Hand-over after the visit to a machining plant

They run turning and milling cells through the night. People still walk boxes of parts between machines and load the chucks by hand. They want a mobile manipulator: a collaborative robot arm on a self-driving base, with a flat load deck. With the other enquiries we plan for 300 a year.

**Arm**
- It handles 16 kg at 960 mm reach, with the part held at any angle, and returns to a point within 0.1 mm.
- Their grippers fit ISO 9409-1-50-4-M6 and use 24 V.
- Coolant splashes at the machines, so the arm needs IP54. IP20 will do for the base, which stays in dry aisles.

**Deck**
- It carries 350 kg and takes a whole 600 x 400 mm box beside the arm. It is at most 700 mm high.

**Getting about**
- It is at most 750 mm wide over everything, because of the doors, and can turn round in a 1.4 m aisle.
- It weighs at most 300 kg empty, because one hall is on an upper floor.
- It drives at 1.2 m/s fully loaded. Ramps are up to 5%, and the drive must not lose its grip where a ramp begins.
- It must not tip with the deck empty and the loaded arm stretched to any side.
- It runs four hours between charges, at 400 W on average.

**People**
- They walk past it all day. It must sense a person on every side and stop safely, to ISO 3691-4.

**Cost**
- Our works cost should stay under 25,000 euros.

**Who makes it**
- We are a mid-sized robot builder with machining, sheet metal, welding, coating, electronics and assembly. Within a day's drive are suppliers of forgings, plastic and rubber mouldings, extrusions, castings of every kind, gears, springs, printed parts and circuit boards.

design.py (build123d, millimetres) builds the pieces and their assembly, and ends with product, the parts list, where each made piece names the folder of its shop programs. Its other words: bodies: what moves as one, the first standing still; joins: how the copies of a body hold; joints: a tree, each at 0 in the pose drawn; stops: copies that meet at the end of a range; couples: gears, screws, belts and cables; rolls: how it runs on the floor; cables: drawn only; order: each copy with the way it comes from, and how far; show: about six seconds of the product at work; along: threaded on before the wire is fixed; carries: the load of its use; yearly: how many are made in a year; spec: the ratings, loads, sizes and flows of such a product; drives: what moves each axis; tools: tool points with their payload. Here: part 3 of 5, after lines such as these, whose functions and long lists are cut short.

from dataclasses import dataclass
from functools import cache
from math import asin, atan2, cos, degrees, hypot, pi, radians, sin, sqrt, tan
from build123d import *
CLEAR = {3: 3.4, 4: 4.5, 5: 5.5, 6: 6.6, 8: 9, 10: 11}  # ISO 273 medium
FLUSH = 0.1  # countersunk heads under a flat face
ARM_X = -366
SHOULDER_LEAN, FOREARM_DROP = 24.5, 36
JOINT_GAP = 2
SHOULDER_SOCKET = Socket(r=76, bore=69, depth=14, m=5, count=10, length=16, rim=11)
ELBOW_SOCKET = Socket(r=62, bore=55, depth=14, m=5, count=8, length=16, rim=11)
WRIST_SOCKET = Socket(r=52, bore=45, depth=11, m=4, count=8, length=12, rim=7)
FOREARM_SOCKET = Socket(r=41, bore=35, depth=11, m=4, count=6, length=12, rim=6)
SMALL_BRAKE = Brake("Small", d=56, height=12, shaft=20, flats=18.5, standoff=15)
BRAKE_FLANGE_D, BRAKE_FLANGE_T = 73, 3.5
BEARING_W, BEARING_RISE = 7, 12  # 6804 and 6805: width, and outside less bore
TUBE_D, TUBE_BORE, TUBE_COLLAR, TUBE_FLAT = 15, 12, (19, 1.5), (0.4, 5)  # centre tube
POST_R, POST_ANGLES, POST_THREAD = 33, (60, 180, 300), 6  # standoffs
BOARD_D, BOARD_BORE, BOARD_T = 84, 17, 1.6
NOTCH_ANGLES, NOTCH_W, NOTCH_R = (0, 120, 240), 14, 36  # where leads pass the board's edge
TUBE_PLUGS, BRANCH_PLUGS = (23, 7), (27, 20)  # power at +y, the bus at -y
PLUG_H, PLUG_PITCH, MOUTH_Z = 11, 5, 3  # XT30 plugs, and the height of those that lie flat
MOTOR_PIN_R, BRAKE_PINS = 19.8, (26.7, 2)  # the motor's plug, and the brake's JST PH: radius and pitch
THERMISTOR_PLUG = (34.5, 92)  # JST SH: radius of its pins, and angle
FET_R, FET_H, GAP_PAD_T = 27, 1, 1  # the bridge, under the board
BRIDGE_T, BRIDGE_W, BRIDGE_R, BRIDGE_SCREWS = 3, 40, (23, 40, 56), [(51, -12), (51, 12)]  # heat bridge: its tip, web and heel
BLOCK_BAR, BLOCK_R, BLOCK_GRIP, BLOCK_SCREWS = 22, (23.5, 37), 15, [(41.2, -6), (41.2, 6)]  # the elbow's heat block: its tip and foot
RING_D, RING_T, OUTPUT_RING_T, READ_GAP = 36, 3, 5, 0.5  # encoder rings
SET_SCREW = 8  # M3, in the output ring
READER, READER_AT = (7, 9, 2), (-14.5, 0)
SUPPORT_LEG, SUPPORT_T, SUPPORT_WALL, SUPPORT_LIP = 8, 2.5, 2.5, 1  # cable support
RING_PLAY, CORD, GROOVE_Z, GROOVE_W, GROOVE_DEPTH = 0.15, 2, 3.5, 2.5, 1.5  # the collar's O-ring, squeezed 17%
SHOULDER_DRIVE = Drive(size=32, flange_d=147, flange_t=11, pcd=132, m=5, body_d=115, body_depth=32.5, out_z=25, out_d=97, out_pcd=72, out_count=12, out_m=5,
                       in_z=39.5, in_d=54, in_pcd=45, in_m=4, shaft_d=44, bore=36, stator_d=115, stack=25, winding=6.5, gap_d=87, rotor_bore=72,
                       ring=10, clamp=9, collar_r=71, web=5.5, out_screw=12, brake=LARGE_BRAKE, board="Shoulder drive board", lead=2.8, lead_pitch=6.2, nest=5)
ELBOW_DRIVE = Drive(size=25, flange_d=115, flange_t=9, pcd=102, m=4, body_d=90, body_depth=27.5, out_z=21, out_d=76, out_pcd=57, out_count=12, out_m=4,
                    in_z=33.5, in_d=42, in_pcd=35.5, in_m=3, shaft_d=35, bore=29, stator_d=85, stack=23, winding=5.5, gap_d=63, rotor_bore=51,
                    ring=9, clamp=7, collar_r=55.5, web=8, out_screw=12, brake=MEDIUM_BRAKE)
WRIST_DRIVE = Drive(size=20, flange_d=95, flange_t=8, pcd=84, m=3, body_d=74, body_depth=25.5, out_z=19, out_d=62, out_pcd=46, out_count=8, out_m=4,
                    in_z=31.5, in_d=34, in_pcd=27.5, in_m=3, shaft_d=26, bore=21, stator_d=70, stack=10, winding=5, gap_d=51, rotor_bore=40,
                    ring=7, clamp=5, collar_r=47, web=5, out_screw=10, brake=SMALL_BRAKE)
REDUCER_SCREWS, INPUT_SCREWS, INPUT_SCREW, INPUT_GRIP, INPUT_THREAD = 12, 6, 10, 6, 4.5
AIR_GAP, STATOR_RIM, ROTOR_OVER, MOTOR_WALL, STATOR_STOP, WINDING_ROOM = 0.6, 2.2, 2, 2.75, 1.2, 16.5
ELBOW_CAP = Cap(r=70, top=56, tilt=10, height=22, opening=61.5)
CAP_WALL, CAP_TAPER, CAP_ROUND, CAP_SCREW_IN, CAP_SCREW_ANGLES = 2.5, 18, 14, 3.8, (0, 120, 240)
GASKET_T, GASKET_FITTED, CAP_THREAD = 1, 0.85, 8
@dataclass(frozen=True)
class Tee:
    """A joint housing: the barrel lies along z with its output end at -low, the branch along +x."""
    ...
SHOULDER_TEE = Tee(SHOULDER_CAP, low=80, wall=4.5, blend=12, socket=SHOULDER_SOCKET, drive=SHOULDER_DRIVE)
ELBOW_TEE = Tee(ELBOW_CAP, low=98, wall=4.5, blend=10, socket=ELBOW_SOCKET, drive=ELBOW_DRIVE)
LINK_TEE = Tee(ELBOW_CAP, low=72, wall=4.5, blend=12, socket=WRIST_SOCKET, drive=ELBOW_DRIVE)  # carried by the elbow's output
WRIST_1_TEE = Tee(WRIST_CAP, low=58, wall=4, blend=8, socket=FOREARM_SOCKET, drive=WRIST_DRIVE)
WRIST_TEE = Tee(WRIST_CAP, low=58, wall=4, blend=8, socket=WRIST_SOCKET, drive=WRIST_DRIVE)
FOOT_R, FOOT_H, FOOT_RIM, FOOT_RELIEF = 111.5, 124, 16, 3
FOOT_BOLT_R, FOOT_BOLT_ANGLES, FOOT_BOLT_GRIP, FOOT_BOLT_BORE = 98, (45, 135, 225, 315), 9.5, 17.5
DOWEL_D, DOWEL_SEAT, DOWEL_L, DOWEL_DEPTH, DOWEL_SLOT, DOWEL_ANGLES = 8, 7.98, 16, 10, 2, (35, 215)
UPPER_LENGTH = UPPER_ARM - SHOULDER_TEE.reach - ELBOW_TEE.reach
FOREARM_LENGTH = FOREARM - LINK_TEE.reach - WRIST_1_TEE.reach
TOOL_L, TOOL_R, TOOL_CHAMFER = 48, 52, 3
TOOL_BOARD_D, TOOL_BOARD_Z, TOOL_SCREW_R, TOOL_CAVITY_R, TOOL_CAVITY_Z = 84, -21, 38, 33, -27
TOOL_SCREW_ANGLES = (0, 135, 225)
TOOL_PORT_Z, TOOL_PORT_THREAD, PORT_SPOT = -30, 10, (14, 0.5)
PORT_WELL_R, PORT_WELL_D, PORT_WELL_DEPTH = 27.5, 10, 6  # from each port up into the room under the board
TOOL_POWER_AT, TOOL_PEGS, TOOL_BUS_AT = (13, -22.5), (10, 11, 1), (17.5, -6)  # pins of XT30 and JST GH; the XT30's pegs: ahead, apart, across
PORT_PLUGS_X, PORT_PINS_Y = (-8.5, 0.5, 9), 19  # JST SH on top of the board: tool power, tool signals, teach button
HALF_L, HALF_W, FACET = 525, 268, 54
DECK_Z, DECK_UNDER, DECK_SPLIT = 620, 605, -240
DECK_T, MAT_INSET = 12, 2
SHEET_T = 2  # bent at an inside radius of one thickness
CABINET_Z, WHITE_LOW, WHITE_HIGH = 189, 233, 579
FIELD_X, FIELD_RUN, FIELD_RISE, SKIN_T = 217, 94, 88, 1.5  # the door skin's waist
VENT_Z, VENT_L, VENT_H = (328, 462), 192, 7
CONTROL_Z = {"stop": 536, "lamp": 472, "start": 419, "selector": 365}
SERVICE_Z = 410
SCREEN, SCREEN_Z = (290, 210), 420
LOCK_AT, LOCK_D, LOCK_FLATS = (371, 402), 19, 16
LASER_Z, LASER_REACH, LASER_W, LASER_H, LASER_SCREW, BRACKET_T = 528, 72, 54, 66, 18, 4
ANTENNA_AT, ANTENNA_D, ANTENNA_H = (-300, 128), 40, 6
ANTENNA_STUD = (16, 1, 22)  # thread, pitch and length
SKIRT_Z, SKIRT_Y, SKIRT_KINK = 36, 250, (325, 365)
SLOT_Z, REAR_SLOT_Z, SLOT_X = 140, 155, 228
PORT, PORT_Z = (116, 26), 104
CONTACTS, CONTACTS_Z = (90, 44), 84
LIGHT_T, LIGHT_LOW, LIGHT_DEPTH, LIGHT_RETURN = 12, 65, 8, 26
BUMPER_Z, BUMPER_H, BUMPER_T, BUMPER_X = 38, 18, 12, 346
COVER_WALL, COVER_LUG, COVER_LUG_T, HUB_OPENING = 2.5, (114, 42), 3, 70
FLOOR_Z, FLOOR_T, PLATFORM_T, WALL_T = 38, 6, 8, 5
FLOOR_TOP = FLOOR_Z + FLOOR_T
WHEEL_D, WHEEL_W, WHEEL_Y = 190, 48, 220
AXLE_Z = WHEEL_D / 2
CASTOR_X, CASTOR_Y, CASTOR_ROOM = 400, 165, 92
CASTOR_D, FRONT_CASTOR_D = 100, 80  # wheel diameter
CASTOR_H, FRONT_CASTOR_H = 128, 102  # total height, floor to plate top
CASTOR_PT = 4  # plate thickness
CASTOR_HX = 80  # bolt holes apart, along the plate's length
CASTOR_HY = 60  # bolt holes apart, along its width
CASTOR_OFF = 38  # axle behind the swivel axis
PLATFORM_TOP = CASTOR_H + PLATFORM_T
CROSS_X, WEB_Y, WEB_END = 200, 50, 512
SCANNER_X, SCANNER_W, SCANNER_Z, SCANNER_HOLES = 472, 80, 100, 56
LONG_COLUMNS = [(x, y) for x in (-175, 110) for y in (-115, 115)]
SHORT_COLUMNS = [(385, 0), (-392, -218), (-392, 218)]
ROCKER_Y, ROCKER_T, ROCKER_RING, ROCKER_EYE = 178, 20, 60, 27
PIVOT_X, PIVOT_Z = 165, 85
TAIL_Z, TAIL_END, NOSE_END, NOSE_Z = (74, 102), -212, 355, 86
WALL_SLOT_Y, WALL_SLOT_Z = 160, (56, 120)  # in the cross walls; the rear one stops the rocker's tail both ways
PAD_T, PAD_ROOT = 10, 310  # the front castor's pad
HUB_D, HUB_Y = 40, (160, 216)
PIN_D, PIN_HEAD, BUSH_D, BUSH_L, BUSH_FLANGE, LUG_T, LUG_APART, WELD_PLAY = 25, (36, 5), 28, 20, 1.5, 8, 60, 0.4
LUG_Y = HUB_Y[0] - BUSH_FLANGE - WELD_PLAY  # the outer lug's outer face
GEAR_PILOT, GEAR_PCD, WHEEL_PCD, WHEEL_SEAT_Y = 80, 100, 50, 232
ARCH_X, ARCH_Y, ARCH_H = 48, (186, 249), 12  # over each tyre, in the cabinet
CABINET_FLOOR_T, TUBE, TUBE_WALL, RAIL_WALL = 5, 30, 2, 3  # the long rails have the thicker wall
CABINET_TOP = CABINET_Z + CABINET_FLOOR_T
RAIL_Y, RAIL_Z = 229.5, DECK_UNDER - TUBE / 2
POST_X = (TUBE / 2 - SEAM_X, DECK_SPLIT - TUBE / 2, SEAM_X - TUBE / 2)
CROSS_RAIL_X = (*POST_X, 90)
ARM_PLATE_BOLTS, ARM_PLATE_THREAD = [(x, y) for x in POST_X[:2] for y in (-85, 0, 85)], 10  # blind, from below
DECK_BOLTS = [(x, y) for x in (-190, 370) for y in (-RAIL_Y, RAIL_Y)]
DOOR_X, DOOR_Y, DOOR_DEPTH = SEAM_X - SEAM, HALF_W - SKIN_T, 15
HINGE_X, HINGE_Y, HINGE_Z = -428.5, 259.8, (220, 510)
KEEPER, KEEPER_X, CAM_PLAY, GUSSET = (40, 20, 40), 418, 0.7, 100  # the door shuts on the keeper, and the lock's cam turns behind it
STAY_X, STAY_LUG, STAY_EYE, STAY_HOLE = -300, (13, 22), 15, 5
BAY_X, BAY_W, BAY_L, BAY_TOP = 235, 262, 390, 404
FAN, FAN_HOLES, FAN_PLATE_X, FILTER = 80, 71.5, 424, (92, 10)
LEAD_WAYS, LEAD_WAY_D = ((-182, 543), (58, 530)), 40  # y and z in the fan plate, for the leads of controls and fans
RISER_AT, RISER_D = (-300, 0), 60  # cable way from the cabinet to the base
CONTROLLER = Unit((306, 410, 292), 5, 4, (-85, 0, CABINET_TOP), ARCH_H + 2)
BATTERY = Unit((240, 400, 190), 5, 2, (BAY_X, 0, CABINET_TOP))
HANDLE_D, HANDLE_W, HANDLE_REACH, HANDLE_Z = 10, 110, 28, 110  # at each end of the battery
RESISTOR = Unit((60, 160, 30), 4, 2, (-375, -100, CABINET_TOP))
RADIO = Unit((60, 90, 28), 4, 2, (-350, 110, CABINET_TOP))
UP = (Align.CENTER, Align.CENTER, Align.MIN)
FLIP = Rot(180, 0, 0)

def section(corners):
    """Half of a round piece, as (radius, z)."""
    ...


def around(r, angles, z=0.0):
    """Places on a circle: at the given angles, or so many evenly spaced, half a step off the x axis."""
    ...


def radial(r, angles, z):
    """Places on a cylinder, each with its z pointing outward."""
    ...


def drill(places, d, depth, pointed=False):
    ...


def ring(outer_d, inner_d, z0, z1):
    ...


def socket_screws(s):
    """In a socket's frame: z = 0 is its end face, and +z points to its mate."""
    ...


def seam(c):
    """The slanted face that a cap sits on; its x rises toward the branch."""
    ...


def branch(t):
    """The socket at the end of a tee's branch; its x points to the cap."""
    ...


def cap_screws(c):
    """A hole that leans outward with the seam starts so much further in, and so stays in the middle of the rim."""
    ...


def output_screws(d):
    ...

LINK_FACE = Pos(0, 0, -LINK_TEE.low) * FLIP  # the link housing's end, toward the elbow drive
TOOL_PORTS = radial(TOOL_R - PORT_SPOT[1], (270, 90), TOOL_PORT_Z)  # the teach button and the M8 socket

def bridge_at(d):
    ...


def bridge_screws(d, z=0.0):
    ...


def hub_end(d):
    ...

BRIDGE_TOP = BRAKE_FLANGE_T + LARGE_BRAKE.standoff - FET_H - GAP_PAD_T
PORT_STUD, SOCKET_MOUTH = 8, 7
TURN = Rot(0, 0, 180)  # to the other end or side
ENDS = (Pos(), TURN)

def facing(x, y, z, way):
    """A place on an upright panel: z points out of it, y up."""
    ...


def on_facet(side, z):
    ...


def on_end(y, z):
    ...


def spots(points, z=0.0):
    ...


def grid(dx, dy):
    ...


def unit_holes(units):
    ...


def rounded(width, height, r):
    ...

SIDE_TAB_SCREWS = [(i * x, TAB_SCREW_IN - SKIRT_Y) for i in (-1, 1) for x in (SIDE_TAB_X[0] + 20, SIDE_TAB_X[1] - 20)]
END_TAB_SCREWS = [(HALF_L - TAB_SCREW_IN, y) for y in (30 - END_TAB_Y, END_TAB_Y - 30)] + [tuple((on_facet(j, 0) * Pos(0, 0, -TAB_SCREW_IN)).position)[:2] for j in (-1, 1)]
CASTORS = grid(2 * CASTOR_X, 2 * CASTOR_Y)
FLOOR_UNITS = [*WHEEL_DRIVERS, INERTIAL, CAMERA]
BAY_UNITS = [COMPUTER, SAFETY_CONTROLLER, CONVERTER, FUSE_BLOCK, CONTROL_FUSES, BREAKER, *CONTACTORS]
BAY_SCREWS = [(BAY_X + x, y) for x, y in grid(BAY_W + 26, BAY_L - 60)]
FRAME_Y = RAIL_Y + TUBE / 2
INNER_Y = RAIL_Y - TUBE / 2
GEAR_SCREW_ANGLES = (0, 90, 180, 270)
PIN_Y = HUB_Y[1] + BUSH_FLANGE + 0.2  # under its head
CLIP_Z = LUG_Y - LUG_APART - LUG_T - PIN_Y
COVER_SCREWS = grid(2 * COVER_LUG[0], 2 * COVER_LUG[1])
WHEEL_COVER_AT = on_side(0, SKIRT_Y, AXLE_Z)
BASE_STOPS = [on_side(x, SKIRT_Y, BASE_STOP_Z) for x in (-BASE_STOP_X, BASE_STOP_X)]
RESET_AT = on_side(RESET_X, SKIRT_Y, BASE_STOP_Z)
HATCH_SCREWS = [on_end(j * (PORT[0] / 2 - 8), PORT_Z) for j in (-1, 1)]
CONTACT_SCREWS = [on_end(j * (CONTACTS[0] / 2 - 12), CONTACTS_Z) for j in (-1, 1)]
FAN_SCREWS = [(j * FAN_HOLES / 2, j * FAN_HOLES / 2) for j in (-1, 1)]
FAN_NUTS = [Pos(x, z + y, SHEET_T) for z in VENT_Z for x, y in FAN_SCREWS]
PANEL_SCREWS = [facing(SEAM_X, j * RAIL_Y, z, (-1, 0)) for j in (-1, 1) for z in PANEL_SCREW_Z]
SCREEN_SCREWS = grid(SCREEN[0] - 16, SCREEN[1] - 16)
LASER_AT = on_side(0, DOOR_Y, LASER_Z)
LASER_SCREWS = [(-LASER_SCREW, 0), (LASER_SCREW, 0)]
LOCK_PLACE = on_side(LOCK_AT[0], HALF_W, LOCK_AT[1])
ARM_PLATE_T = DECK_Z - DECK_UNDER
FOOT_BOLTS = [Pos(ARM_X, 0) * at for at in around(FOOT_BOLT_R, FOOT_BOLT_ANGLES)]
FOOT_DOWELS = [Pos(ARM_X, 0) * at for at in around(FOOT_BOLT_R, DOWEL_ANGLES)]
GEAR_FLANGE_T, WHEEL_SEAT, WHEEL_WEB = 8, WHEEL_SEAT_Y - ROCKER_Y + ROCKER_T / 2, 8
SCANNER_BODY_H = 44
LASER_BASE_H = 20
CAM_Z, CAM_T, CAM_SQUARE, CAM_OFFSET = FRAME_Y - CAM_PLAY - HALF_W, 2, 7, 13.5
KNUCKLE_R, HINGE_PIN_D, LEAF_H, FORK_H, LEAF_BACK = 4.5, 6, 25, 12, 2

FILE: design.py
@cache
def make_fan():
    with BuildPart() as fan:
        extrude(rounded(FAN, FAN, 4), amount=25)
        revolve(ring(FAN - 4, 32, 3, 25), Axis.Z, mode=Mode.SUBTRACT)
        drill(around(26, (0, 90, 180, 270), 3), 22, 3)
        drill(spots(FAN_SCREWS, 25), CLEAR[4], 25)
        with Locations(*[at * Rot(35, 0, 0) for at in around(26, 7, 14)]):
            Box(21, 20, 1.2)
    return fan.part


@cache
def make_fan_filter():
    """A mat in a magnetic frame, which clears the fan's nuts."""
    size, depth = FILTER
    with BuildPart() as frame:
        extrude(rounded(size, size, 6), amount=depth)
        extrude(rounded(size - 8, size - 8, 2), amount=depth / 2, mode=Mode.SUBTRACT)
    return frame.part


@cache
def make_antenna():
    m, _, length = ANTENNA_STUD
    with BuildPart() as puck:
        revolve(section([(0, -length), (m / 2, -length), (m / 2, 0), (ANTENNA_D / 2, 0), (ANTENNA_D / 2, ANTENNA_H, 4), (0, ANTENNA_H)]), Axis.Z)
    return puck.part


@cache
def make_grommet(hole, bore, length, flange_d):
    """Its sleeve is 3% larger than the hole; its flange lies on z = 0."""
    r = round(0.515 * hole, 1)
    with BuildPart() as grommet:
        revolve(section([(bore / 2, -length), (r, -length, -1), (r, 0), (flange_d / 2, 0), (flange_d / 2, 3, 2), (bore / 2, 3)]), Axis.Z)
    return grommet.part


@cache
def make_foot_gland():
    """A closed grommet in the arm plate; its web is pierced for the arm's three cores, and sealed round them."""
    with BuildPart() as gland:
        add(make_grommet(RISER_D, 54, 8, 68))
        Cylinder(27.5, 3, align=UP)
        with BuildSketch():
            SlotOverall(3 * LANE, 3, rotation=90)
        extrude(amount=3, mode=Mode.SUBTRACT)
    return gland.part


# ---------------------------------------------------------------- where each copy stands, in the order of assembly
PLACES, BODIES, JOINS, JOINTS, COUPLES, DRIVES, STOPS = {}, {"vehicle": []}, [], [], [], [], []
PLUS_X, PLUS_Z, MINUS_Z = (1, 0, 0), (0, 0, 1), (0, 0, -1)


def put(piece, at, body="vehicle"):
    """Places a copy of the piece on a body, and gives the copy's name."""
    PLACES.setdefault(piece, []).append(at)
    name = f"{piece}-{len(PLACES[piece])}"
    BODIES.setdefault(body, []).append(name)
    return name


def point(at, x=0.0, y=0.0, z=0.0):
    return [round(v, 4) for v in (at * Pos(x, y, z)).position]


def way(at, x=0.0, y=0.0, z=1.0):
    return [round(v, 6) for v in (at * Pos(x, y, z)).position - at.position]


def step(copies, comes_from=None, travel=0):
    copies = [copies] if isinstance(copies, str) else list(copies)
    return {"put": copies, "from": list(comes_from), "travel": travel} if comes_from else {"put": copies}


def group(name, steps, comes_from, travel):
    """Builds something aside, and then brings it in."""
    return [{"group": name, "steps": steps}, step("@" + name, comes_from, travel)]


def screws(kind, m, length, places, body="vehicle", travel=0, aside=None):
    """One step for the screws that come from each direction; aside: how they are brought over their holes."""
    batches = {}
    for at in places:
        batches.setdefault(tuple(v + 0.0 for v in way(at)), []).append(put(f"{kind} screw M{m}x{length}", at, body))
    if aside:
        return [{"put": names, "path": [[v * travel for v in direction], aside]} for direction, names in batches.items()]
    return [step(names, direction, travel or length + 2) for direction, names in batches.items()]


def join(kind, piece, *others):
    JOINS.extend([piece, other, kind] for other in others)


def clinch(sheet, places):
    """Nuts pressed into the back of a sheet, behind the places where screws enter it."""
    behind = [at * Pos(0, 0, -SHEET_T) * FLIP for at in places]
    nuts = [put("Clinch nut", at) for at in behind]
    join("press", sheet, *nuts)
    return [step(nuts, way(behind[0]), 5)]


def line_hole(plate, piece, at):
    grommet = put(piece, at)
    join("press", plate, grommet)
    return step(grommet, way(at), 15)


def hinge(name, on, moves, at, **words):
    JOINTS.append({"name": name, "type": "hinge", "on": on, "moves": moves, "at": point(at), "axis": way(at), **words})


# ---- the arm's frames: each housing, and each socket in which an output flange or a link ends
FOOT_AT = Pos(ARM_X, 0, DECK_Z)
ELBOW_BEND = 90 - SHOULDER_LEAN + FOREARM_DROP


def on_socket(socket, t, angle):
    """The housing whose output stands in that socket."""
    return socket * Pos(0, 0, JOINT_GAP + t.low) * Rot(0, 0, angle)


def under_output(housing, t, angle):
    """The socket that this housing's output carries."""
    return housing * Pos(0, 0, -t.low - JOINT_GAP) * Rot(0, 0, angle)


FOOT_SOCKET = FOOT_AT * Pos(0, 0, FOOT_H)
BASE_AT = on_socket(FOOT_SOCKET, SHOULDER_TEE, 90)
BASE_SOCKET = BASE_AT * branch(SHOULDER_TEE)
SHOULDER_AT = on_socket(BASE_SOCKET, SHOULDER_TEE, SHOULDER_LEAN)
UPPER_AT = SHOULDER_AT * branch(SHOULDER_TEE)
UPPER_END = UPPER_AT * Pos(0, 0, UPPER_LENGTH) * FLIP
ELBOW_AT = UPPER_END * branch(ELBOW_TEE).inverse()
LINK_SOCKET = under_output(ELBOW_AT, ELBOW_TEE, ELBOW_BEND - 180)
LINK_AT = LINK_SOCKET * LINK_FACE.inverse()
FOREARM_AT = LINK_AT * branch(LINK_TEE)
FOREARM_END = FOREARM_AT * Pos(0, 0, FOREARM_LENGTH) * FLIP
WRIST_1_AT = FOREARM_END * branch(WRIST_1_TEE).inverse()
WRIST_2_SOCKET = under_output(WRIST_1_AT, WRIST_1_TEE, FOREARM_DROP - 90)
WRIST_2_AT = WRIST_2_SOCKET * branch(WRIST_TEE).inverse()
WRIST_3_SOCKET = under_output(WRIST_2_AT, WRIST_TEE, -90)
WRIST_3_AT = WRIST_3_SOCKET * branch(WRIST_TEE).inverse()
TOOL_AT = under_output(WRIST_3_AT, WRIST_TEE, 0)


@dataclass(frozen=True)
class Joint:
    name: str
    housing: str
    family: str  # joints of one family share their pieces
    tee: Tee
    at: Location
    socket: Location
    case: str  # the body of the housing
    output: str  # the body of the output
    angle: float  # from the controller's zero
    rated: float
    peak: float
    speed: float

    seat = property(lambda j: j.at * Pos(0, 0, j.tee.seat_z))


# Rated: what a joint gives without a time limit, the lesser of its motor through the gear at 75% and its reducer's permissible average torque. Peak: the reducer's repeated peak.
J1 = Joint("J1", "Shoulder", "Shoulder", SHOULDER_TEE, BASE_AT, FOOT_SOCKET, "shoulder", "vehicle", 0, 281, 433, 180)
J2 = Joint("J2", "Shoulder", "Shoulder", SHOULDER_TEE, SHOULDER_AT, BASE_SOCKET, "upper arm", "shoulder", SHOULDER_LEAN, 281, 433, 180)
J3 = Joint("J3", "Elbow", "Elbow", ELBOW_TEE, ELBOW_AT, LINK_SOCKET, "upper arm", "forearm", ELBOW_BEND, 140, 204, 225)
J4 = Joint("J4", "Wrist 1", "Wrist", WRIST_1_TEE, WRIST_1_AT, WRIST_2_SOCKET, "forearm", "wrist 2", FOREARM_DROP, 40, 82, 225)
J5 = Joint("J5", "Wrist", "Wrist", WRIST_TEE, WRIST_2_AT, WRIST_3_SOCKET, "wrist 2", "wrist 3", -90, 40, 82, 225)
J6 = Joint("J6", "Wrist", "Wrist", WRIST_TEE, WRIST_3_AT, TOOL_AT, "wrist 3", "tool", 0, 40, 82, 225)
RATIO = 100


def joint_module(j):
    """Builds one joint in its housing; gives the steps and the housing."""
    d, seat, kind, rotor = j.tee.drive, j.seat, j.family, j.name + " rotor"
    back, front = way(seat), way(seat, z=-1)
    large = "Small" if d.brake is SMALL_BRAKE else "Large"
    lift = lambda z: seat * Pos(0, 0, z)
    turned = j.socket * Pos(0, 0, JOINT_GAP + d.out_z)  # the seat's frame, as the output has turned it

    housing = put(f"{j.housing} housing", j.at, j.case)
    case, output, generator = put(f"{kind} reducer case", seat, j.case), put(f"{kind} reducer output", turned, j.output), put(f"{kind} wave generator", seat, rotor)
    shaft, magnets = put(f"{kind} rotor shaft", seat, rotor), put(f"{kind} rotor", seat, rotor)
    inner, outer = put(f"{large} bearing inner ring", lift(d.bearing_z), rotor), put(f"{large} bearing outer ring", lift(d.bearing_z), j.case)
    gearing = [step([case, output, generator]), step(shaft, back, 10),
               *screws("Cap", d.in_m, INPUT_SCREW, [seat * at for at in around(d.in_pcd / 2, INPUT_SCREWS, d.in_z + INPUT_GRIP)], rotor, hub_end(d) - d.in_z + 6),
               step(magnets, back, 70), step([inner, outer], back, 45)]
    motor, stator, windings = put(f"{kind} motor housing", seat, j.case), put(f"{kind} stator", seat, j.case), put(f"{kind} windings", seat, j.case)
    wave = put(f"{large} wave spring", lift(d.bearing_z + BEARING_W), j.case)
    brake, disc = put(f"{d.brake.name} brake", lift(d.back_z), j.case), put(f"{d.brake.name} brake disc", lift(d.back_z), rotor)
    posts = [put(f"{large} standoff", seat * at, j.case) for at in around(POST_R, POST_ANGLES, d.back_z + BRAKE_FLANGE_T)]
    motor_ring, slide = put("Motor encoder ring", lift(d.motor_ring_z), rotor), put(f"{kind} slide ring", seat, j.case)
    board = put(d.board, lift(d.board_z), j.case)
    readers = [put("Motor encoder read head", lift(d.board_z - READER[2]) * Pos(*READER_AT), j.case), put("Output encoder read head", lift(d.board_z + BOARD_T) * Pos(*READER_AT), j.case)]
    cooling = []
    if d is not WRIST_DRIVE:
        name, length, grip = ("Heat bridge", 8, BRIDGE_T) if d is SHOULDER_DRIVE else ("Heat block", 20, BLOCK_GRIP)
        bridge, pad = put(name, seat * bridge_at(d), j.case), put("Gap pad", seat * bridge_at(d) * Pos(FET_R, 0, BRIDGE_TOP), j.case)
        cooling = [step(bridge, back, 70), *screws("Cap", 3, length, [seat * at for at in bridge_screws(d, grip)], j.case), step(pad, back, 10)]
        join("glue", bridge, pad)
    steps = [step(housing), *group(j.name + " gearing", gearing, front, 170),
             *group(j.name + " motor", [step(motor), step(wave, front, 70), step([stator, windings], front, 75)], back, 170),
             *screws("Cap", d.m, round(d.flange_t + d.ring + d.clamp), [seat * at * FLIP for at in around(d.pcd / 2, REDUCER_SCREWS, -d.flange_t)], j.case),
             step(slide, front, 12), step([brake, disc], back, 90), step(posts, back, 12), step(motor_ring, back, 70), *cooling,
             *group(j.name + " board", [step(board), step(readers[0], front, 5), step(readers[1], back, 5)], back, 70)]
    join("glue", shaft, magnets)
    join("press", shaft, inner, motor_ring)  # the bearing's outer ring slides in the motor housing, under the wave spring
    join("glue", motor, stator)
    join("press", housing, slide)
    join("solder", board, *readers)

    parent, child = (j.output, j.case) if j in (J1, J2) else (j.case, j.output)
    hinge(j.name, parent, child, j.at, range=[-360 - j.angle, 360 - j.angle])  # within it, the controller keeps the links off each other and off the vehicle
    hinge(rotor, j.case, rotor, j.at)
    COUPLES.append({"follows": rotor, "drive": j.name, "ratio": RATIO if child == j.case else -RATIO, "between": [generator, output], "unit": True})
    DRIVES.append({"joint": j.name, "by": [stator, magnets], "rated": j.rated, "peak": j.peak, "speed": j.speed, "brake": True})
    return steps, housing


def close_output(j, carrier):
    """The output flange or link housing with its centre tube, and what sits on the tube's far end."""
    d, back, front = j.tee.drive, way(j.seat), way(j.seat, z=-1)
    clocked = j.seat * Rot(0, 0, 0 if j is J3 else 180)  # the key comes through the branch, or over the seam's low side
    ring_at, board_top = clocked * Pos(0, 0, d.output_ring_z), d.board_z + BOARD_T
    tube, output_ring = put(f"{j.family} centre tube", clocked, j.output), put("Output encoder ring", ring_at, j.output)
    bushes = [put("Cable bush", j.seat * at, j.output) for at in (Pos(0, 0, -d.out_z - d.web), Pos(0, 0, d.tube_end_z) * FLIP)]
    seal = put(f"{j.family} O-ring", j.socket * Pos(0, 0, GROOVE_Z + GROOVE_W / 2), j.output)
    support, bearing_at = put("Cable support", j.seat * Pos(0, 0, board_top), j.case), j.seat * Pos(0, 0, board_top + SUPPORT_LEG)
    inner, outer = put("Tube bearing inner ring", bearing_at, j.output), put("Tube bearing outer ring", bearing_at, j.case)
    join("glue", tube, carrier)
    join("press", tube, *bushes)
    join("press", support, outer)
    set_screw = radial(TUBE_D / 2 - TUBE_FLAT[0] + SET_SCREW, (0,), OUTPUT_RING_T / 2)
    return [*group(j.name + " output", [step(carrier), {"put": [seal], "in_place": "opened"}, *group(j.name + " tube", [step(tube), step(bushes[0], front, 8)], back, 20)], front, 160),
            *screws("Cap", d.out_m, d.out_screw, [j.socket * at * FLIP for at in output_screws(d)], j.output),
            step(output_ring, back, 70), *screws("Set", 3, SET_SCREW, [ring_at * at for at in set_screw], j.output, 14),
            *group(j.name + " support", [step(support), step([inner, outer], front, 15)], back, 70),
            *screws("Button", 3, 16, [j.seat * at for at in around(POST_R, POST_ANGLES, board_top + SUPPORT_LEG + SUPPORT_T)], j.case), step(bushes[1], back, 70)]


def complete_joint(j):
    steps, housing = joint_module(j)
    return steps + close_output(j, put(f"{j.family} output flange", j.socket, j.output)), housing

def couple(s, at, band, owner, body):
    """The ring of screws in a socket, and the band that is stretched over them."""
    name = put(f"{band} band", at, body)
    join("press", name, owner)  # it is stretched on
    return [*screws("Countersunk", s.m, s.length, [at * p for p in socket_screws(s)], body), {"put": [name], "in_place": "opened"}]


def close_cap(kind, c, housing, body):
    face = housing * seam(c)
    on = face * Pos(0, 0, GASKET_FITTED)
    return [step(put(f"{kind} gasket", face, body), way(face), 40), step(put(f"{kind} cap", on, body), way(face), 40),
            *(s for at in cap_screws(c) for s in screws("Cap", 3, 10, [on * at * Pos(0, 0, CAP_WALL)], body))]


def build_arm():
    foot = put("Foot", FOOT_AT)
    order = [step(put("Foot ring", FOOT_AT), PLUS_Z, 30), step(foot, PLUS_Z, 30), *screws("Cap", 10, 20, [Pos(0, 0, DECK_Z + FOOT_BOLT_GRIP) * at for at in FOOT_BOLTS])]

    steps, base = complete_joint(J1)
    order += [*group("J1", steps, way(FOOT_SOCKET), 40), *couple(SHOULDER_SOCKET, FOOT_SOCKET, "Shoulder", foot, "vehicle")]
    steps, shoulder = complete_joint(J2)
    order += [*group("J2", steps, way(BASE_SOCKET), 40), *couple(SHOULDER_SOCKET, BASE_SOCKET, "Shoulder", base, "shoulder"),
              step(put("Upper arm", UPPER_AT, "upper arm"), way(UPPER_AT), 40), *couple(SHOULDER_SOCKET, UPPER_AT, "Shoulder", shoulder, "upper arm")]

    steps, elbow = joint_module(J3)
    link = put("Link housing", LINK_AT, "forearm")
    order += [*group("J3", steps + close_output(J3, link), way(UPPER_AT), 40), *couple(ELBOW_SOCKET, UPPER_END, "Elbow", elbow, "upper arm"),
              step(put("Forearm", FOREARM_AT, "forearm"), way(FOREARM_AT), 40), *couple(WRIST_SOCKET, FOREARM_AT, "Wrist", link, "forearm")]

    steps, wrist = complete_joint(J4)
    order += [*group("J4", steps, way(FOREARM_AT), 40), *couple(FOREARM_SOCKET, FOREARM_END, "Forearm", wrist, "forearm")]
    for j, socket in ((J5, WRIST_2_SOCKET), (J6, WRIST_3_SOCKET)):
        steps, wrist = complete_joint(j)
        order += [*group(j.name, steps, way(socket, z=-1), 40), *couple(WRIST_SOCKET, socket, "Wrist", wrist, j.case)]

    flange, light, inward = put("Tool flange", TOOL_AT, "tool"), put("Light ring", TOOL_AT, "tool"), way(TOOL_AT)
    # The ports go in first; their leads are drawn up through the wells and the board's bore, and plugged in on top of it.
    tool = [step(flange), step(light, inward, 30), *[step(put(name, TOOL_AT * at, "tool"), way(TOOL_AT * at), 10) for name, at in zip(("Teach button", "Tool socket"), TOOL_PORTS)],
            step(put("Tool board", TOOL_AT * Pos(0, 0, TOOL_BOARD_Z), "tool"), inward, 30),
            *screws("Cap", 3, 6, [TOOL_AT * at for at in around(TOOL_SCREW_R, TOOL_SCREW_ANGLES, TOOL_BOARD_Z + BOARD_T)], "tool")]
    join("glue", flange, light)
    order += [*group("tool", tool, way(TOOL_AT, z=-1), 40), *couple(WRIST_SOCKET, TOOL_AT, "Wrist", flange, "tool")]

    for j in (J1, J2, J3, J4, J5, J6):
        order += close_cap(j.family, j.tee.cap, j.at, j.case)
    return order + close_cap("Elbow", ELBOW_CAP, LINK_AT, "forearm")


def across(x):
    """Stands a flat piece upright across the vehicle: its x along y, its y up, its thickness from x forward."""
    return Plane(origin=(x, 0, 0), x_dir=(0, 1, 0), z_dir=(1, 0, 0)).location


def along(y, x=0.0, z=0.0):
    """Stands a flat piece upright along the vehicle: its y up, its thickness from y toward -y."""
    return Pos(x, y, z) * Rot(90, 0, 0)


def weld_chassis():
    floor = put("Floor plate", Pos(0, 0, FLOOR_Z))
    lugs = [put("Pivot lug", along(side * (LUG_Y - LUG_T / 2 - y) + LUG_T / 2, PIVOT_X, PIVOT_Z)) for side in (-1, 1) for y in (0, LUG_APART)]
    columns = [put("Long column", at) for at in spots(LONG_COLUMNS, FLOOR_TOP)]
    join("weld", floor, *lugs, *columns)
    steps = [step(floor), step(lugs, PLUS_Z, 20), step(columns, PLUS_Z, 20)]
    platforms, walls = [], []
    for end, name in zip(ENDS, ("Front platform", "Rear platform")):
        wall = put("Cross wall", end * across(CROSS_X))
        webs = [put("Web", end * along(y)) for y in (-WEB_Y, WEB_Y + WALL_T)]
        shelf, plate, prow = put("Scanner shelf", end * Pos(SCANNER_X, 0, SCANNER_Z)), put(name, end * Pos(0, 0, CASTOR_H)), put("Prow", end * Pos(0, 0, PLATFORM_TOP))
        join("weld", floor, wall, *webs)
        join("weld", shelf, *webs)
        join("weld", plate, wall, *webs, prow)
        steps += [step(wall, PLUS_Z, 20), step(webs, PLUS_Z, 20), step(shelf, PLUS_Z, 40), step(plate, PLUS_Z, 70), step(prow, PLUS_Z, 20)]
        platforms.append(plate)
        walls.append(wall)
    join("weld", walls[0], *lugs)
    columns = [put("Short column", at) for at in spots(SHORT_COLUMNS, PLATFORM_TOP)]
    for name, (x, y) in zip(columns, SHORT_COLUMNS):
        join("weld", platforms[x < 0], name)
    return steps + [step(columns, PLUS_Z, 20), line_hole(platforms[1], "Riser grommet", Pos(*RISER_AT, PLATFORM_TOP))], walls[1], platforms


def fit_castors():
    steps, wheels = [], []
    for k, (x, y) in enumerate(CASTORS, 1):
        kind, d, height, body = ("Castor", CASTOR_D, CASTOR_H, "vehicle") if x < 0 else ("Front castor", FRONT_CASTOR_D, FRONT_CASTOR_H, f"{'right' if y < 0 else 'left'} rocker")
        at, fork, wheel = Pos(x, y, height), f"castor {k} fork", f"castor {k} wheel"
        parts = [put(f"{kind} plate", at * Rot(0, 0, 90), body), put(f"{kind} fork", at, fork), put(f"{kind} wheel", at, wheel)]
        steps += [step(parts, MINUS_Z, 110), *screws("Cap", 8, 12, [at * p * FLIP for p in spots(grid(CASTOR_HY, CASTOR_HX), -CASTOR_PT)], body, CASTOR_H)]
        hinge(f"castor {k} swivel", body, fork, at)
        hinge(wheel, fork, wheel, at * Pos(-CASTOR_OFF, 0, d / 2 - height) * Rot(-90, 0, 0))
        wheels.append([wheel, parts[2]])
    return steps, wheels


def tail_stop(z, to):
    """The rocker's angle at which the tail's edge at z meets the rear wall at the height to; the wheel rises with it."""
    reach = PIVOT_X + CROSS_X + WALL_T
    return round(degrees(atan2(to - PIVOT_Z, reach) - asin((z - PIVOT_Z) / hypot(reach, to - PIVOT_Z))), 2)


def fit_drive_unit(name, side, rear_wall):
    """The welded rocker with its gearmotor and wheel slides in from the side, and the pin follows it."""
    body, wheel_body, outward, inward = name + " rocker", name + " wheel", (0, side, 0), (0, -side, 0)
    axle = facing(0, side * (ROCKER_Y - ROCKER_T / 2), AXLE_Z, (0, side))
    pivot = lambda y, out: facing(PIVOT_X, side * y, PIVOT_Z, (0, out * side))
    beam, hub = put("Rocker", along(side * ROCKER_Y + ROCKER_T / 2, 0, AXLE_Z), body), put("Rocker hub", pivot(HUB_Y[0], 1), body)
    pad = put("Castor pad", Pos(CASTOR_X, side * CASTOR_Y, FRONT_CASTOR_H) * (Pos() if side > 0 else Pos(0, 0, PAD_T) * FLIP), body)
    bushes = [put("Flanged bush", pivot(y, out), body) for y, out in zip(HUB_Y, (-1, 1))]
    case, output = put("Wheel gearmotor", axle, body), put("Wheel gearmotor output", axle, wheel_body)
    centre, tyre = put("Wheel centre", axle, wheel_body), put("Tyre", axle, wheel_body)
    unit = [step(beam), step(hub, outward, 40), step(pad, PLUS_X, 60), step(bushes[0], inward, 25), step(bushes[1], outward, 25), step([case, output], inward, 80),
            *screws("Cap", 6, 20, [axle * at * FLIP for at in around(GEAR_PCD / 2, GEAR_SCREW_ANGLES, -GEAR_FLANGE_T)], body),
            step([centre, tyre], outward, 50), *screws("Cap", 6, 16, [axle * at for at in around(WHEEL_PCD / 2, 6, WHEEL_SEAT + WHEEL_WEB)], wheel_body)]
    join("weld", beam, hub, pad)
    join("press", hub, *bushes)
    steps = [*group(name + " drive unit", unit, outward, 270), step(put("Pivot pin", pivot(PIN_Y, 1)), outward, 140),
             {"put": [put("Pivot clip", pivot(PIN_Y + CLIP_Z - 0.05, -1) * Rot(0, 0, 90))], "in_place": "opened"}]
    ends = [tail_stop(z, to) for z, to in zip(TAIL_Z, WALL_SLOT_Z)]
    hinge(body, "vehicle", body, facing(PIVOT_X, side * ROCKER_Y, PIVOT_Z, (0, 1)), range=ends)
    hinge(wheel_body, body, wheel_body, facing(0, side * WHEEL_Y, AXLE_Z, (0, 1)))
    STOPS.extend({"joint": body, "at": at, "between": [beam, rear_wall]} for at in ends)
    DRIVES.append({"joint": wheel_body, "by": [case, output], "rated": 45, "peak": 130, "speed": 900, "brake": True})
    return steps, [wheel_body, tyre]


def fit_unit(piece, u, comes_from=PLUS_Z, travel=30):
    at = Pos(*u.at)
    return [step(put(piece, at), comes_from, travel), *(s for p in spots(u.holes, u.foot_t) for s in screws("Cap", u.m, u.foot_t + 6, [at * p]))]


def fit_control(at, *parts, nut="Panel nut 22", bezel=0.0, t=SHEET_T):
    """A panel device: body and head from the front, the nut from behind."""
    names = [put(part, at * Pos(0, 0, bezel * k)) for k, part in enumerate(parts)]
    return [step(names, way(at), 60), step(put(nut, at * Pos(0, 0, -t) * FLIP), way(at, z=-1), 60)]


DOOR_LUG_AT = across(STAY_X) * Pos(SHEET_T - DOOR_Y, DECK_UNDER - 1 - SHEET_T)
RAIL_LUG_AT = across(STAY_X) * Pos(2 * RAIL_WALL - FRAME_Y, DECK_UNDER - TUBE)
BATTERY_LUG_AT = across(BAY_X - 60) * Pos(BATTERY.size[1] / 2 + HANDLE_REACH + HANDLE_D / 2 + STAY_LUG[0] / 2, CABINET_TOP) * Rot(0, 0, 180)  # under the left handle


def weld_cabinet():
    floor = put("Cabinet floor", Pos(0, 0, CABINET_Z))
    posts = {(x, side): put("Post", Pos(x, side * RAIL_Y) * ENDS[x < 0]) for x in POST_X for side in (-1, 1)}
    rails = {side: put("Long rail", Plane(origin=(0, side * RAIL_Y, RAIL_Z), x_dir=(0, 0, 1), z_dir=(1, 0, 0)).location) for side in (-1, 1)}
    ties = {x: put("Cross rail", Plane(origin=(x, 0, RAIL_Z), x_dir=(0, 0, 1), z_dir=(0, 1, 0)).location) for x in CROSS_RAIL_X}
    fans = put("Fan plate", across(FAN_PLATE_X))
    arches = [put("Wheel arch", Pos(0, side * sum(ARCH_Y) / 2, CABINET_TOP)) for side in (-1, 1)]
    catch = put("Stay lug", BATTERY_LUG_AT)
    join("weld", floor, *posts.values(), *arches, catch)
    join("weld", fans, floor, posts[POST_X[2], -1], posts[POST_X[2], 1], ties[POST_X[2]])
    gussets = []
    for side, rail in rails.items():
        join("weld", rail, *(posts[x, side] for x in POST_X), *ties.values())
        for x in POST_X[:2]:
            corner = Plane(origin=(x - side * WALL_T / 2, side * INNER_Y, DECK_UNDER - TUBE), x_dir=(0, -side, 0), z_dir=(side, 0, 0))
            gussets.append(put("Gusset", corner.location))
            join("weld", gussets[-1], posts[x, side], ties[x])
    steps = [step(floor), step([*posts.values(), *arches, catch], PLUS_Z, 20), *group("fan plate", [step(fans), *clinch(fans, [across(FAN_PLATE_X) * at for at in FAN_NUTS])], PLUS_Z, 400),
             step(rails.values(), PLUS_Z, 20), step(ties.values(), PLUS_Z, 40), step(gussets, MINUS_Z, 20)]
    keepers = []
    for end, side, near in zip(ENDS, (-1, 1), (POST_X[2], POST_X[0])):
        lower, upper = put("Lower band", end), put("Upper band", end)
        keeper, lug = put("Lock keeper", end * Pos(KEEPER_X, -FRAME_Y - KEEPER[1] / 2, LOCK_AT[1] - KEEPER[2] / 2)), put("Stay lug", end * RAIL_LUG_AT)
        keepers.append(keeper)
        join("weld", lower, floor)
        join("weld", upper, *rails.values())
        join("weld", keeper, posts[near, side])
        join("weld", lug, rails[side])
        steps += [step([lower, upper], way(end, 1, 0, 0), 100), step([keeper, lug], (0, side, 0), 40)]
    lining = [line_hole(floor, "Riser grommet", Pos(*RISER_AT, CABINET_TOP)), *(line_hole(fans, "Lead grommet", across(FAN_PLATE_X) * at * FLIP) for at in spots(LEAD_WAYS))]
    return steps, lining, posts, keepers, fans


DOOR_HEEL = (DOOR_X + HINGE_X, DOOR_Y - SHEET_T - HINGE_Y)  # from the hinge; it stops on the back of the fixed leaf
DOOR_OPEN = round(degrees(atan2(DOOR_HEEL[1], DOOR_HEEL[0])) + 90 - degrees(asin(LEAF_BACK / hypot(*DOOR_HEEL))), 1)


def from_inside(name, place, *moves):
    """Hinge pins and lock cams go in while the door stands open."""
    x, y, z = (sum(v) for v in zip(place, *moves))
    return {"put": [name], "path": [*moves, [0, 0, DECK_Z - 100 - z], [0, -y, 0], [ARM_X - x, 0, 0], [0, 0, 120]]}


def hang_door(name, end, post, keeper):
    """Gives the steps that weld the hinges on the post, and those that build and hang the door."""
    body, lock, outward, inward = name + " door", name + " lock", way(end, 0, -1, 0), way(end, 0, 1, 0)
    knuckles = [end * Pos(HINGE_X, -HINGE_Y, z) for z in HINGE_Z]
    door, skin = put("Door", end, body), put("Door skin", end * along(-DOOR_Y), body)
    fixed, moving = [put("Hinge post leaf", at) for at in knuckles], [put("Hinge door leaf", at, body) for at in knuckles]
    barrel, plug = put("Lock barrel", end * LOCK_PLACE, body), put("Lock plug", end * LOCK_PLACE, lock)
    nut = put("Lock nut", end * LOCK_PLACE * Pos(0, 0, -SKIN_T - SHEET_T) * FLIP, body)
    laser = end * LASER_AT
    sensor = [put("Side laser", laser * Pos(0, 0, BRACKET_T), body), put("Side laser window", laser * Pos(0, 0, BRACKET_T + LASER_BASE_H), body)]
    lug, pins = put("Stay lug", end * DOOR_LUG_AT, body), [put("Hinge pin", at) for at in knuckles]
    join("weld", post, *fixed)
    join("weld", door, *moving, lug)
    for leaf, pin in zip(fixed, pins):
        join("press", leaf, pin)
    join("glue", door, skin)
    steps = [step(door), step([*moving, lug], inward, 20), step(skin, outward, 10), step([barrel, plug], outward, 40), step(nut, inward, 30),
             step(put("Laser bracket", laser, body), outward, 10),
             step(sensor, PLUS_Z, 70), *screws("Button", 4, 12, [laser * at * FLIP for at in spots(LASER_SCREWS, -SHEET_T)], body)]
    cam = [from_inside(name, point(end * LOCK_PLACE, CAM_OFFSET, 0, CAM_Z), [42 * v for v in inward])
           for name in (put("Lock cam", end * LOCK_PLACE, lock), put("Button screw M4x8", end * LOCK_PLACE * Pos(0, 0, CAM_Z - CAM_T) * FLIP, lock))]
    pinned = [from_inside(pin, point(at), [0, 0, 51], way(end, 35, 0, 0), [0, 0, -28], [80 * v for v in inward]) for pin, at in zip(pins, knuckles)]
    hinge(body, "vehicle", body, knuckles[0] * FLIP, range=[0, DOOR_OPEN], after={lock: 90})
    hinge(lock, body, lock, end * LOCK_PLACE, range=[0, 90], holds_by=[barrel, plug])
    STOPS.extend([{"joint": body, "at": 0, "between": [door, keeper]},
                  {"joint": body, "at": DOOR_OPEN, "between": [door, fixed[0]]}])  # the stay's rope takes the door's swing a little before this
    return [step(fixed, outward, 20)], [*group(body, steps, outward, 100), *pinned, *cam]


def tab_screws(points, end=Pos()):
    return screws("Button", 4, 8, [end * at * FLIP for at in spots(points, SKIRT_Z)])


def fit_skirts(rear_platform):
    steps, sides = [], []
    for end, name in zip(ENDS, ("Right skirt", "Left skirt")):
        cover = end * WHEEL_COVER_AT
        sides.append(put(name, Pos()))
        skirt = [step(sides[-1]), *clinch(sides[-1], [cover * at for at in spots(COVER_SCREWS)])]
        for at in BASE_STOPS:
            skirt += fit_control(end * at, "Base stop button", "Base stop head", bezel=12)
        if name == "Right skirt":
            skirt += fit_control(RESET_AT, "Reset button", nut="Panel nut 19")
        steps += [*group(name.lower(), skirt, way(cover), 80), *tab_screws(SIDE_TAB_SCREWS, end), step(put("Wheel cover", cover), way(cover), 20),
                  *screws("Button", 4, 8, [cover * at for at in spots(COVER_SCREWS, COVER_LUG_T)])]

    front = put("Front skirt", Pos())
    lit = [step(front), *clinch(front, HATCH_SCREWS)]
    for j in (-1, 1):
        at = Pos(HALF_L - FACET / 2, j * (HALF_W - FACET / 2)) * Rot(0, 0, j * 45)
        diffuser = put("Front diffuser", at * along(LIGHT_T / 2))
        lamp = put("Front lamp strip", on_facet(j, (LIGHT_LOW + CASTOR_H) / 2) * Pos(0, 0, -LIGHT_DEPTH) * FLIP)
        join("glue", diffuser, lamp, front)
        lit += [step(diffuser, way(at, -1, 0, 0), 40), step(lamp, way(at, -1, 0, 0), 10)]
    steps += [*group("front skirt", lit, PLUS_X, 100), *tab_screws(END_TAB_SCREWS), step(put("Service hatch", on_end(0, PORT_Z)), PLUS_X, 10),
              *screws("Button", 4, 8, [at * Pos(0, 0, SHEET_T) for at in HATCH_SCREWS])]

    rear, contacts = put("Rear skirt", TURN), TURN * on_end(0, CONTACTS_Z)
    block = [put("Charging contact block", contacts), put("Charging contacts", contacts)]
    steps += [*group("rear skirt", [step(rear), step(block, way(contacts), 10), *screws("Button", 4, 8, [TURN * at * Pos(0, 0, -SHEET_T) * FLIP for at in CONTACT_SCREWS])], way(contacts), 100),
              *tab_screws(END_TAB_SCREWS, TURN)]
    for j, at in ((-1, Pos(0, 0, SLOT_Z)), (1, Pos(0, 0, REAR_SLOT_Z) * FLIP)):
        diffuser = put("Rear diffuser", TURN * at)
        lamp = put("Rear lamp strip", TURN * Pos(HALF_L - FACET / 2, j * (HALF_W - FACET / 2), PLATFORM_TOP) * Rot(0, 0, j * 45) * Pos(-LIGHT_DEPTH, 0))
        join("glue", lamp, diffuser, rear_platform)
        steps += [step(lamp, PLUS_Z, 30), step(diffuser, PLUS_Z, 20)]
    for end, skirt in zip(ENDS, (front, rear)):
        bumper = put("Bumper", end * Pos(0, 0, BUMPER_Z))
        join("glue", bumper, skirt)
        steps.append(step(bumper, way(end, 1, 0, 0), 200))
    return steps


def fit_panels():
    front, rear, screen = put("Front panel", Pos()), put("Rear panel", TURN), TURN * on_end(0, SCREEN_Z)
    controls = [step(front), *clinch(front, PANEL_SCREWS), *fit_control(on_facet(-1, CONTROL_Z["stop"]), "Corner stop button", "Corner stop head", bezel=9),
                *fit_control(on_facet(-1, CONTROL_Z["lamp"]), "Signal lamp", nut="Panel nut 19"),
                *fit_control(on_facet(-1, CONTROL_Z["start"]), "Start button", "Start button lens", bezel=10),
                *fit_control(on_facet(-1, CONTROL_Z["selector"]), "Mode selector", "Mode selector knob", bezel=10)]
    terminal = [step(rear), *clinch(rear, [TURN * at for at in PANEL_SCREWS]), step(put("Touch screen", screen), way(screen), 50), *screws("Button", 4, 8, [screen * at * FLIP for at in spots(SCREEN_SCREWS, -SHEET_T)]),
                *fit_control(TURN * on_facet(1, SERVICE_Z), "Service socket", nut="Panel nut 19"),
                *fit_control(TURN * on_facet(-1, SERVICE_Z), "Brake release switch", "Brake release knob", bezel=10)]
    for j in (-1, 1):
        terminal += fit_control(TURN * on_facet(j, CONTROL_Z["stop"]), "Corner stop button", "Corner stop head", bezel=9)
    steps = []
    for end, name, fitted in zip(ENDS, ("front panel", "rear panel"), (controls, terminal)):
        steps += [*group(name, fitted, way(end, 1, 0, 0), 100), *screws("Cap", 4, 8, [end * at * Pos(0, 0, TUBE_WALL) for at in PANEL_SCREWS], travel=TUBE + 10)]
    return steps


def build_vehicle():
    chassis, rear_wall, platforms = weld_chassis()
    units = [fit_drive_unit(name, side, rear_wall) for name, side in (("right", -1), ("left", 1))]
    castors, wheels = fit_castors()
    order = [{"group": "chassis", "steps": chassis}, step("@chassis"), *units[0][0], *units[1][0], *castors]
    wheels += [wheel for _, wheel in units]
    for piece, u in zip(("Wheel driver", "Wheel driver", "Inertial sensor", "Code camera"), FLOOR_UNITS):
        order += fit_unit(piece, u, travel=160)
    for end in ENDS:
        at = end * Pos(SCANNER_X, 0, SCANNER_Z)
        order += [step([put("Safety scanner", at), put("Safety scanner window", at * Pos(0, 0, SCANNER_BODY_H))], PLUS_Z, 100),
                  *screws("Cap", 5, 12, [at * p * FLIP for p in spots(grid(SCANNER_HOLES, SCANNER_HOLES), -WALL_T)])]
    order += fit_skirts(platforms[1])

    frame, lining, posts, keepers, fan_plate = weld_cabinet()
    panels = fit_panels()
    doors = [hang_door("right", ENDS[0], posts[POST_X[0], -1], keepers[0]), hang_door("left", ENDS[1], posts[POST_X[2], 1], keepers[1])]
    order += [*group("cabinet frame", frame + doors[0][0] + doors[1][0] + lining, PLUS_Z, 30), *screws("Countersunk", 6, 16, spots(LONG_COLUMNS + SHORT_COLUMNS, CABINET_TOP - FLUSH))]
    for z in VENT_Z:
        at = across(FAN_PLATE_X + SHEET_T) * Pos(0, z)
        order += [step(put("Fan", at), PLUS_X, 30), *screws("Cap", 4, 30, [at * p for p in spots(FAN_SCREWS, 25)])]
        mat = put("Fan filter", across(FAN_PLATE_X) * Pos(0, z) * FLIP)  # the fans blow inward through it, so the cabinet draws no air from the floor
        join("magnet", mat, fan_plate)
        order.append(step(mat, (-1, 0, 0), 20))
    order += [*panels, *fit_unit("Braking resistor", RESISTOR), *fit_unit("Radio", RADIO)]

    bay = put("Battery bay", Pos())
    shelf = [step(bay), *clinch(bay, spots(unit_holes(BAY_UNITS), BAY_TOP))]
    for piece, u in zip(("Computer", "Safety controller", "Converter", "Fuse block", "Control fuse block", "Breaker", "Contactor", "Contactor"), BAY_UNITS):
        shelf += fit_unit(piece, u)
    order += [*group("electrics", shelf, (0, -1, 0), 480), *screws("Cap", 4, 8, spots(BAY_SCREWS, CABINET_TOP + SHEET_T)),
              *fit_unit("Arm controller", CONTROLLER, (0, -1, 0), 500), *fit_unit("Battery", BATTERY, (0, -1, 0), 500)]

    plate, deck, mat = put("Arm plate", Pos(0, 0, DECK_UNDER)), put("Deck plate", Pos(0, 0, DECK_UNDER)), put("Deck mat", Pos(0, 0, DECK_UNDER + DECK_T))
    dowels, antenna = [put("Dowel", Pos(0, 0, DECK_Z - DOWEL_L / 2) * at) for at in FOOT_DOWELS], fit_control(Pos(*ANTENNA_AT, DECK_Z), "Antenna", nut="Antenna nut", t=ARM_PLATE_T)
    join("press", plate, *dowels)
    join("glue", deck, mat)
    from_below = lambda points, wall: [at * FLIP for at in spots(points, DECK_UNDER - wall)]
    order += [*group("arm plate", [step(plate), line_hole(plate, "Foot gland", Pos(ARM_X, 0, DECK_UNDER) * FLIP), *antenna], PLUS_Z, 20),
              *screws("Cap", 8, 10, from_below(ARM_PLATE_BOLTS, TUBE_WALL), travel=TUBE + 16, aside=[250, 0, 0]), *group("deck", [step(deck), step(mat, PLUS_Z, 10)], PLUS_Z, 20),
              *(s for side in (-1, 1) for s in screws("Cap", 8, 12, from_below([p for p in DECK_BOLTS if p[1] * side > 0], RAIL_WALL), travel=TUBE + 16, aside=[0, side * 100, 0])),
              *doors[0][1], *doors[1][1], step(dowels, PLUS_Z, 20)]
    return order, wheels


ORDER, WHEELS = build_vehicle()
ORDER += build_arm()


# ---------------------------------------------------------------- cables
# In the vehicle they are drawn one by one, without the ties that bundle them and take their pull
RED, BLACK, BLUE, GREY, YELLOW, ORANGE = (f"{colour} rubber" for colour in ("red", "black", "blue", "grey", "yellow", "orange"))
BEND = 3.5  # a cable's bend radius, in diameters
LANE = 3.2  # between the arm's three cores
TRUNK_X = 75  # cables drop into the base between the arm controller and the battery bay


def cable(d, finish, corners):
    """A cable along straight runs with rounded corners. A corner is a point on the vehicle, or (body, point)."""
    corners = [(c[0], Vector(c[1])) if isinstance(c[0], str) else ("vehicle", Vector(c)) for c in corners]
    ways = [(b[1] - a[1]).normalized() for a, b in zip(corners, corners[1:])]
    through = [(*corners[0], ways[0])]
    for (body, p), a, b in zip(corners[1:], ways, ways[1:]):
        half, r = radians(a.get_angle(b)) / 2, BEND * d
        middle = (body, p + (b - a).normalized() * r * (1 / cos(half) - 1) if half > 0.1 else p, (a + b).normalized())
        through += [(body, p - a * r * tan(half), a), middle, (body, p + b * r * tan(half), b)] if half > 0.1 else [middle]
    through.append((*corners[-1], ways[-1]))
    return {"d": d, "finish": finish, "through": [[body, [round(v, 2) for v in p], [round(v, 4) for v in heading]] for body, p, heading in through]}


def on(body, at, *points):
    return [(body, point(at, *p)) for p in points]


def plug_leg(j, plugs, lane, down_x):
    """From an upright plug on a drive board, over in an arch, to where the core turns down."""
    x, y = plugs[0], {1: plugs[1] + PLUG_PITCH / 2, 0: plugs[1] - PLUG_PITCH / 2, -1: -plugs[1]}[lane]
    board = j.tee.drive.board_z + BOARD_T
    top = board + PLUG_H + 10
    return on(j.case, j.seat, (x, y, board), (x, y, top), (down_x, lane * LANE, top))


def twist(body, a, b, lane):
    """Half way between two frames on one axis, where the cores have wound round each other by half their angle."""
    axis, start, end = b.position - a.position, Vector(way(a, 0, 1, 0)), Vector(way(b, 0, 1, 0))
    angle = degrees(atan2(start.cross(end).dot(axis.normalized()) + 1e-6, start.dot(end)))
    return [(body, tuple(a.position + axis / 2 + start.rotate(Axis((0, 0, 0), axis), angle / 2) * lane * LANE))]


def tube_leg(j, lane, beyond):
    """From the board through the centre tube; the cores leave it side by side along the y of the frame beyond."""
    d = j.tee.drive
    upper, lower = j.seat * Pos(0, 0, d.board_z), Location(point(j.seat, z=-d.out_z - d.web), tuple(beyond.orientation))
    return plug_leg(j, TUBE_PLUGS, lane, 0) + on(j.case, upper, (0, lane * LANE)) + twist(j.output, upper, lower, lane) + on(j.output, lower, (0, lane * LANE))


def branch_leg(j, lane):
    """From the board down beside the motor, and out along the branch."""
    x = j.tee.drive.stator_d / 2 + MOTOR_WALL + 3.5
    return plug_leg(j, BRANCH_PLUGS, lane, x) + on(j.case, j.at, (x, lane * LANE))


def arm_cores(lane):
    """One core of the chain from the controller to the tool board, as a run from each board to the next."""
    outlet, y = (CONTROLLER.at[0] - CONTROLLER.size[0] / 2, 440), -30 + lane * LANE
    pin_y, loop_x = TOOL_POWER_AT[1] + (0.5 - lane) * PLUG_PITCH, -20 - lane * LANE  # the pair lies in a loop on the tool board, which is its slack
    to_plug = [TOOL_BUS_AT] if lane < 0 else [(loop_x, lane * LANE), (loop_x, pin_y), (TOOL_POWER_AT[0], pin_y)]
    return [tube_leg(J1, lane, FOOT_AT) + [(ARM_X, lane * LANE, outlet[1]), (RISER_AT[0] - 20, y - 10, outlet[1]), (outlet[0], y - 10, outlet[1])],
            branch_leg(J1, lane) + tube_leg(J2, lane, J1.at)[::-1],
            branch_leg(J2, lane) + on(J2.case, J2.at, (J2.tee.reach, lane * LANE)) + twist(J2.case, J2.at, J3.at, lane) + on(J3.case, J3.at, (J3.tee.reach, lane * LANE)) + branch_leg(J3, lane)[::-1],
            tube_leg(J3, lane, LINK_AT) + on(J4.case, LINK_AT, (0, lane * LANE), (LINK_TEE.reach, lane * LANE)) + twist(J4.case, LINK_AT, J4.at, lane)
            + on(J4.case, J4.at, (J4.tee.reach, lane * LANE)) + branch_leg(J4, lane)[::-1],
            tube_leg(J4, lane, J5.at) + branch_leg(J5, lane)[::-1],
            tube_leg(J5, lane, J6.at) + branch_leg(J6, lane)[::-1],
            tube_leg(J6, lane, TOOL_AT) + on("tool", TOOL_AT, *[(*p, TOOL_BOARD_Z + BOARD_T + MOUTH_Z) for p in [(0, lane * LANE), *to_plug]])]


def joint_leads(j):
    """The motor's three leads and the brake's two rise through the board's notches, and the thermistor's pair round its edge."""
    d, leads = j.tee.drive, []
    mouth, motor_r, brake_r = d.board_z + BOARD_T + MOUTH_Z, d.stator_d / 2 + MOTOR_WALL + 6, max(NOTCH_R - 3, d.brake.d / 2) + 8
    for k in (-1, 0, 1):
        y, z, pin = d.lead / 2 * k, d.lead_z + d.lead * (-0.27 if k else 0.6), k * d.lead_pitch
        run = [(d.stator_d / 2 - STATOR_RIM, y, z), (motor_r, y, z), (motor_r, pin, mouth), (MOTOR_PIN_R, pin, mouth)]
        leads.append(cable(d.lead, ORANGE, on(j.case, j.seat * Rot(0, 0, NOTCH_ANGLES[1]), *run)))
    (pins_r, angle), rise_r, z = THERMISTOR_PLUG, max(motor_r + (3 if d is ELBOW_DRIVE else 0), BOARD_D / 2 + 3), d.lead_z - d.lead_hole / 2 + 0.7
    leads.append(cable(1.2, GREY, on(j.case, j.seat * Rot(0, 0, NOTCH_ANGLES[1]), (d.stator_d / 2 - STATOR_RIM, 0, z), (rise_r, 0, z))
                       + on(j.case, j.seat * Rot(0, 0, angle), (rise_r, 0, d.back_z + 8), (rise_r, 0, mouth - 1.5), (pins_r, 0, mouth - 1.5))))
    for y in (-BRAKE_PINS[1] / 2, BRAKE_PINS[1] / 2):
        run = [(d.brake.d / 2, y, d.back_z + 8), (brake_r, y, d.back_z + 8), (brake_r, y, mouth), (BRAKE_PINS[0], y, mouth)]
        leads.append(cable(1.2, GREY, on(j.case, j.seat * Rot(0, 0, NOTCH_ANGLES[2]), *run)))
    return leads


def arm_cables():
    cables = [cable(d, finish, run) for lane, d, finish in ((1, 2.8, RED), (0, 2.8, BLACK), (-1, 2.8, BLUE)) for run in arm_cores(lane)]
    for j in (J1, J2, J3, J4, J5, J6):
        cables += joint_leads(j)
    under, over = TOOL_BOARD_Z - 4, TOOL_BOARD_Z + BOARD_T + 3
    for plug_x, x, side, rise in zip(PORT_PLUGS_X, (-1.5, 1.5, 0), (1, 1, -1), (-5, 0, 5)):  # two flat cables of four to the socket, a pair to the button
        lead = [(x, side * (TOOL_R - PORT_SPOT[1] - PORT_STUD), TOOL_PORT_Z), (x, side * (PORT_WELL_R + 2), TOOL_PORT_Z), (x, side * (PORT_WELL_R - 2), under),
                (rise, 4 if rise else 6, under), (rise, 4 if rise else 6, over), (plug_x, PORT_PINS_Y - 7, over - 1.5), (plug_x, PORT_PINS_Y, over - 1.5)]
        cables.append(cable(1.2, GREY, on("tool", TOOL_AT, *lead)))
    return cables


def port(u, x, y):
    """A socket on top of a unit, measured from its middle."""
    return (u.at[0] + x, u.at[1] + y, u.at[2] + u.foot_t + u.size[2])


def arch(a, z, b):
    return [a, (*a[:2], z), (*b[:2], z), b]


def behind(at, depth, more):
    """The back of a panel device, and the corner that follows it."""
    return [point(at, z=-depth), point(at, z=-depth - more)]


def to_base(end, source, z, lane, low, aside=0):
    """Down the trunk for the front half of the base, or down the rear riser for the rear half."""
    return arch(source, z, (TRUNK_X + aside, lane, low) if end is ENDS[0] else (RISER_AT[0] + aside, -lane, low))


def over_rocker(x, side, low, y):
    """From the middle of the base up over a rocker, close under the front platform."""
    return [(x, side * 75, low), (x, side * 125, CASTOR_H - 5), (x, side * y, CASTOR_H - 5)]
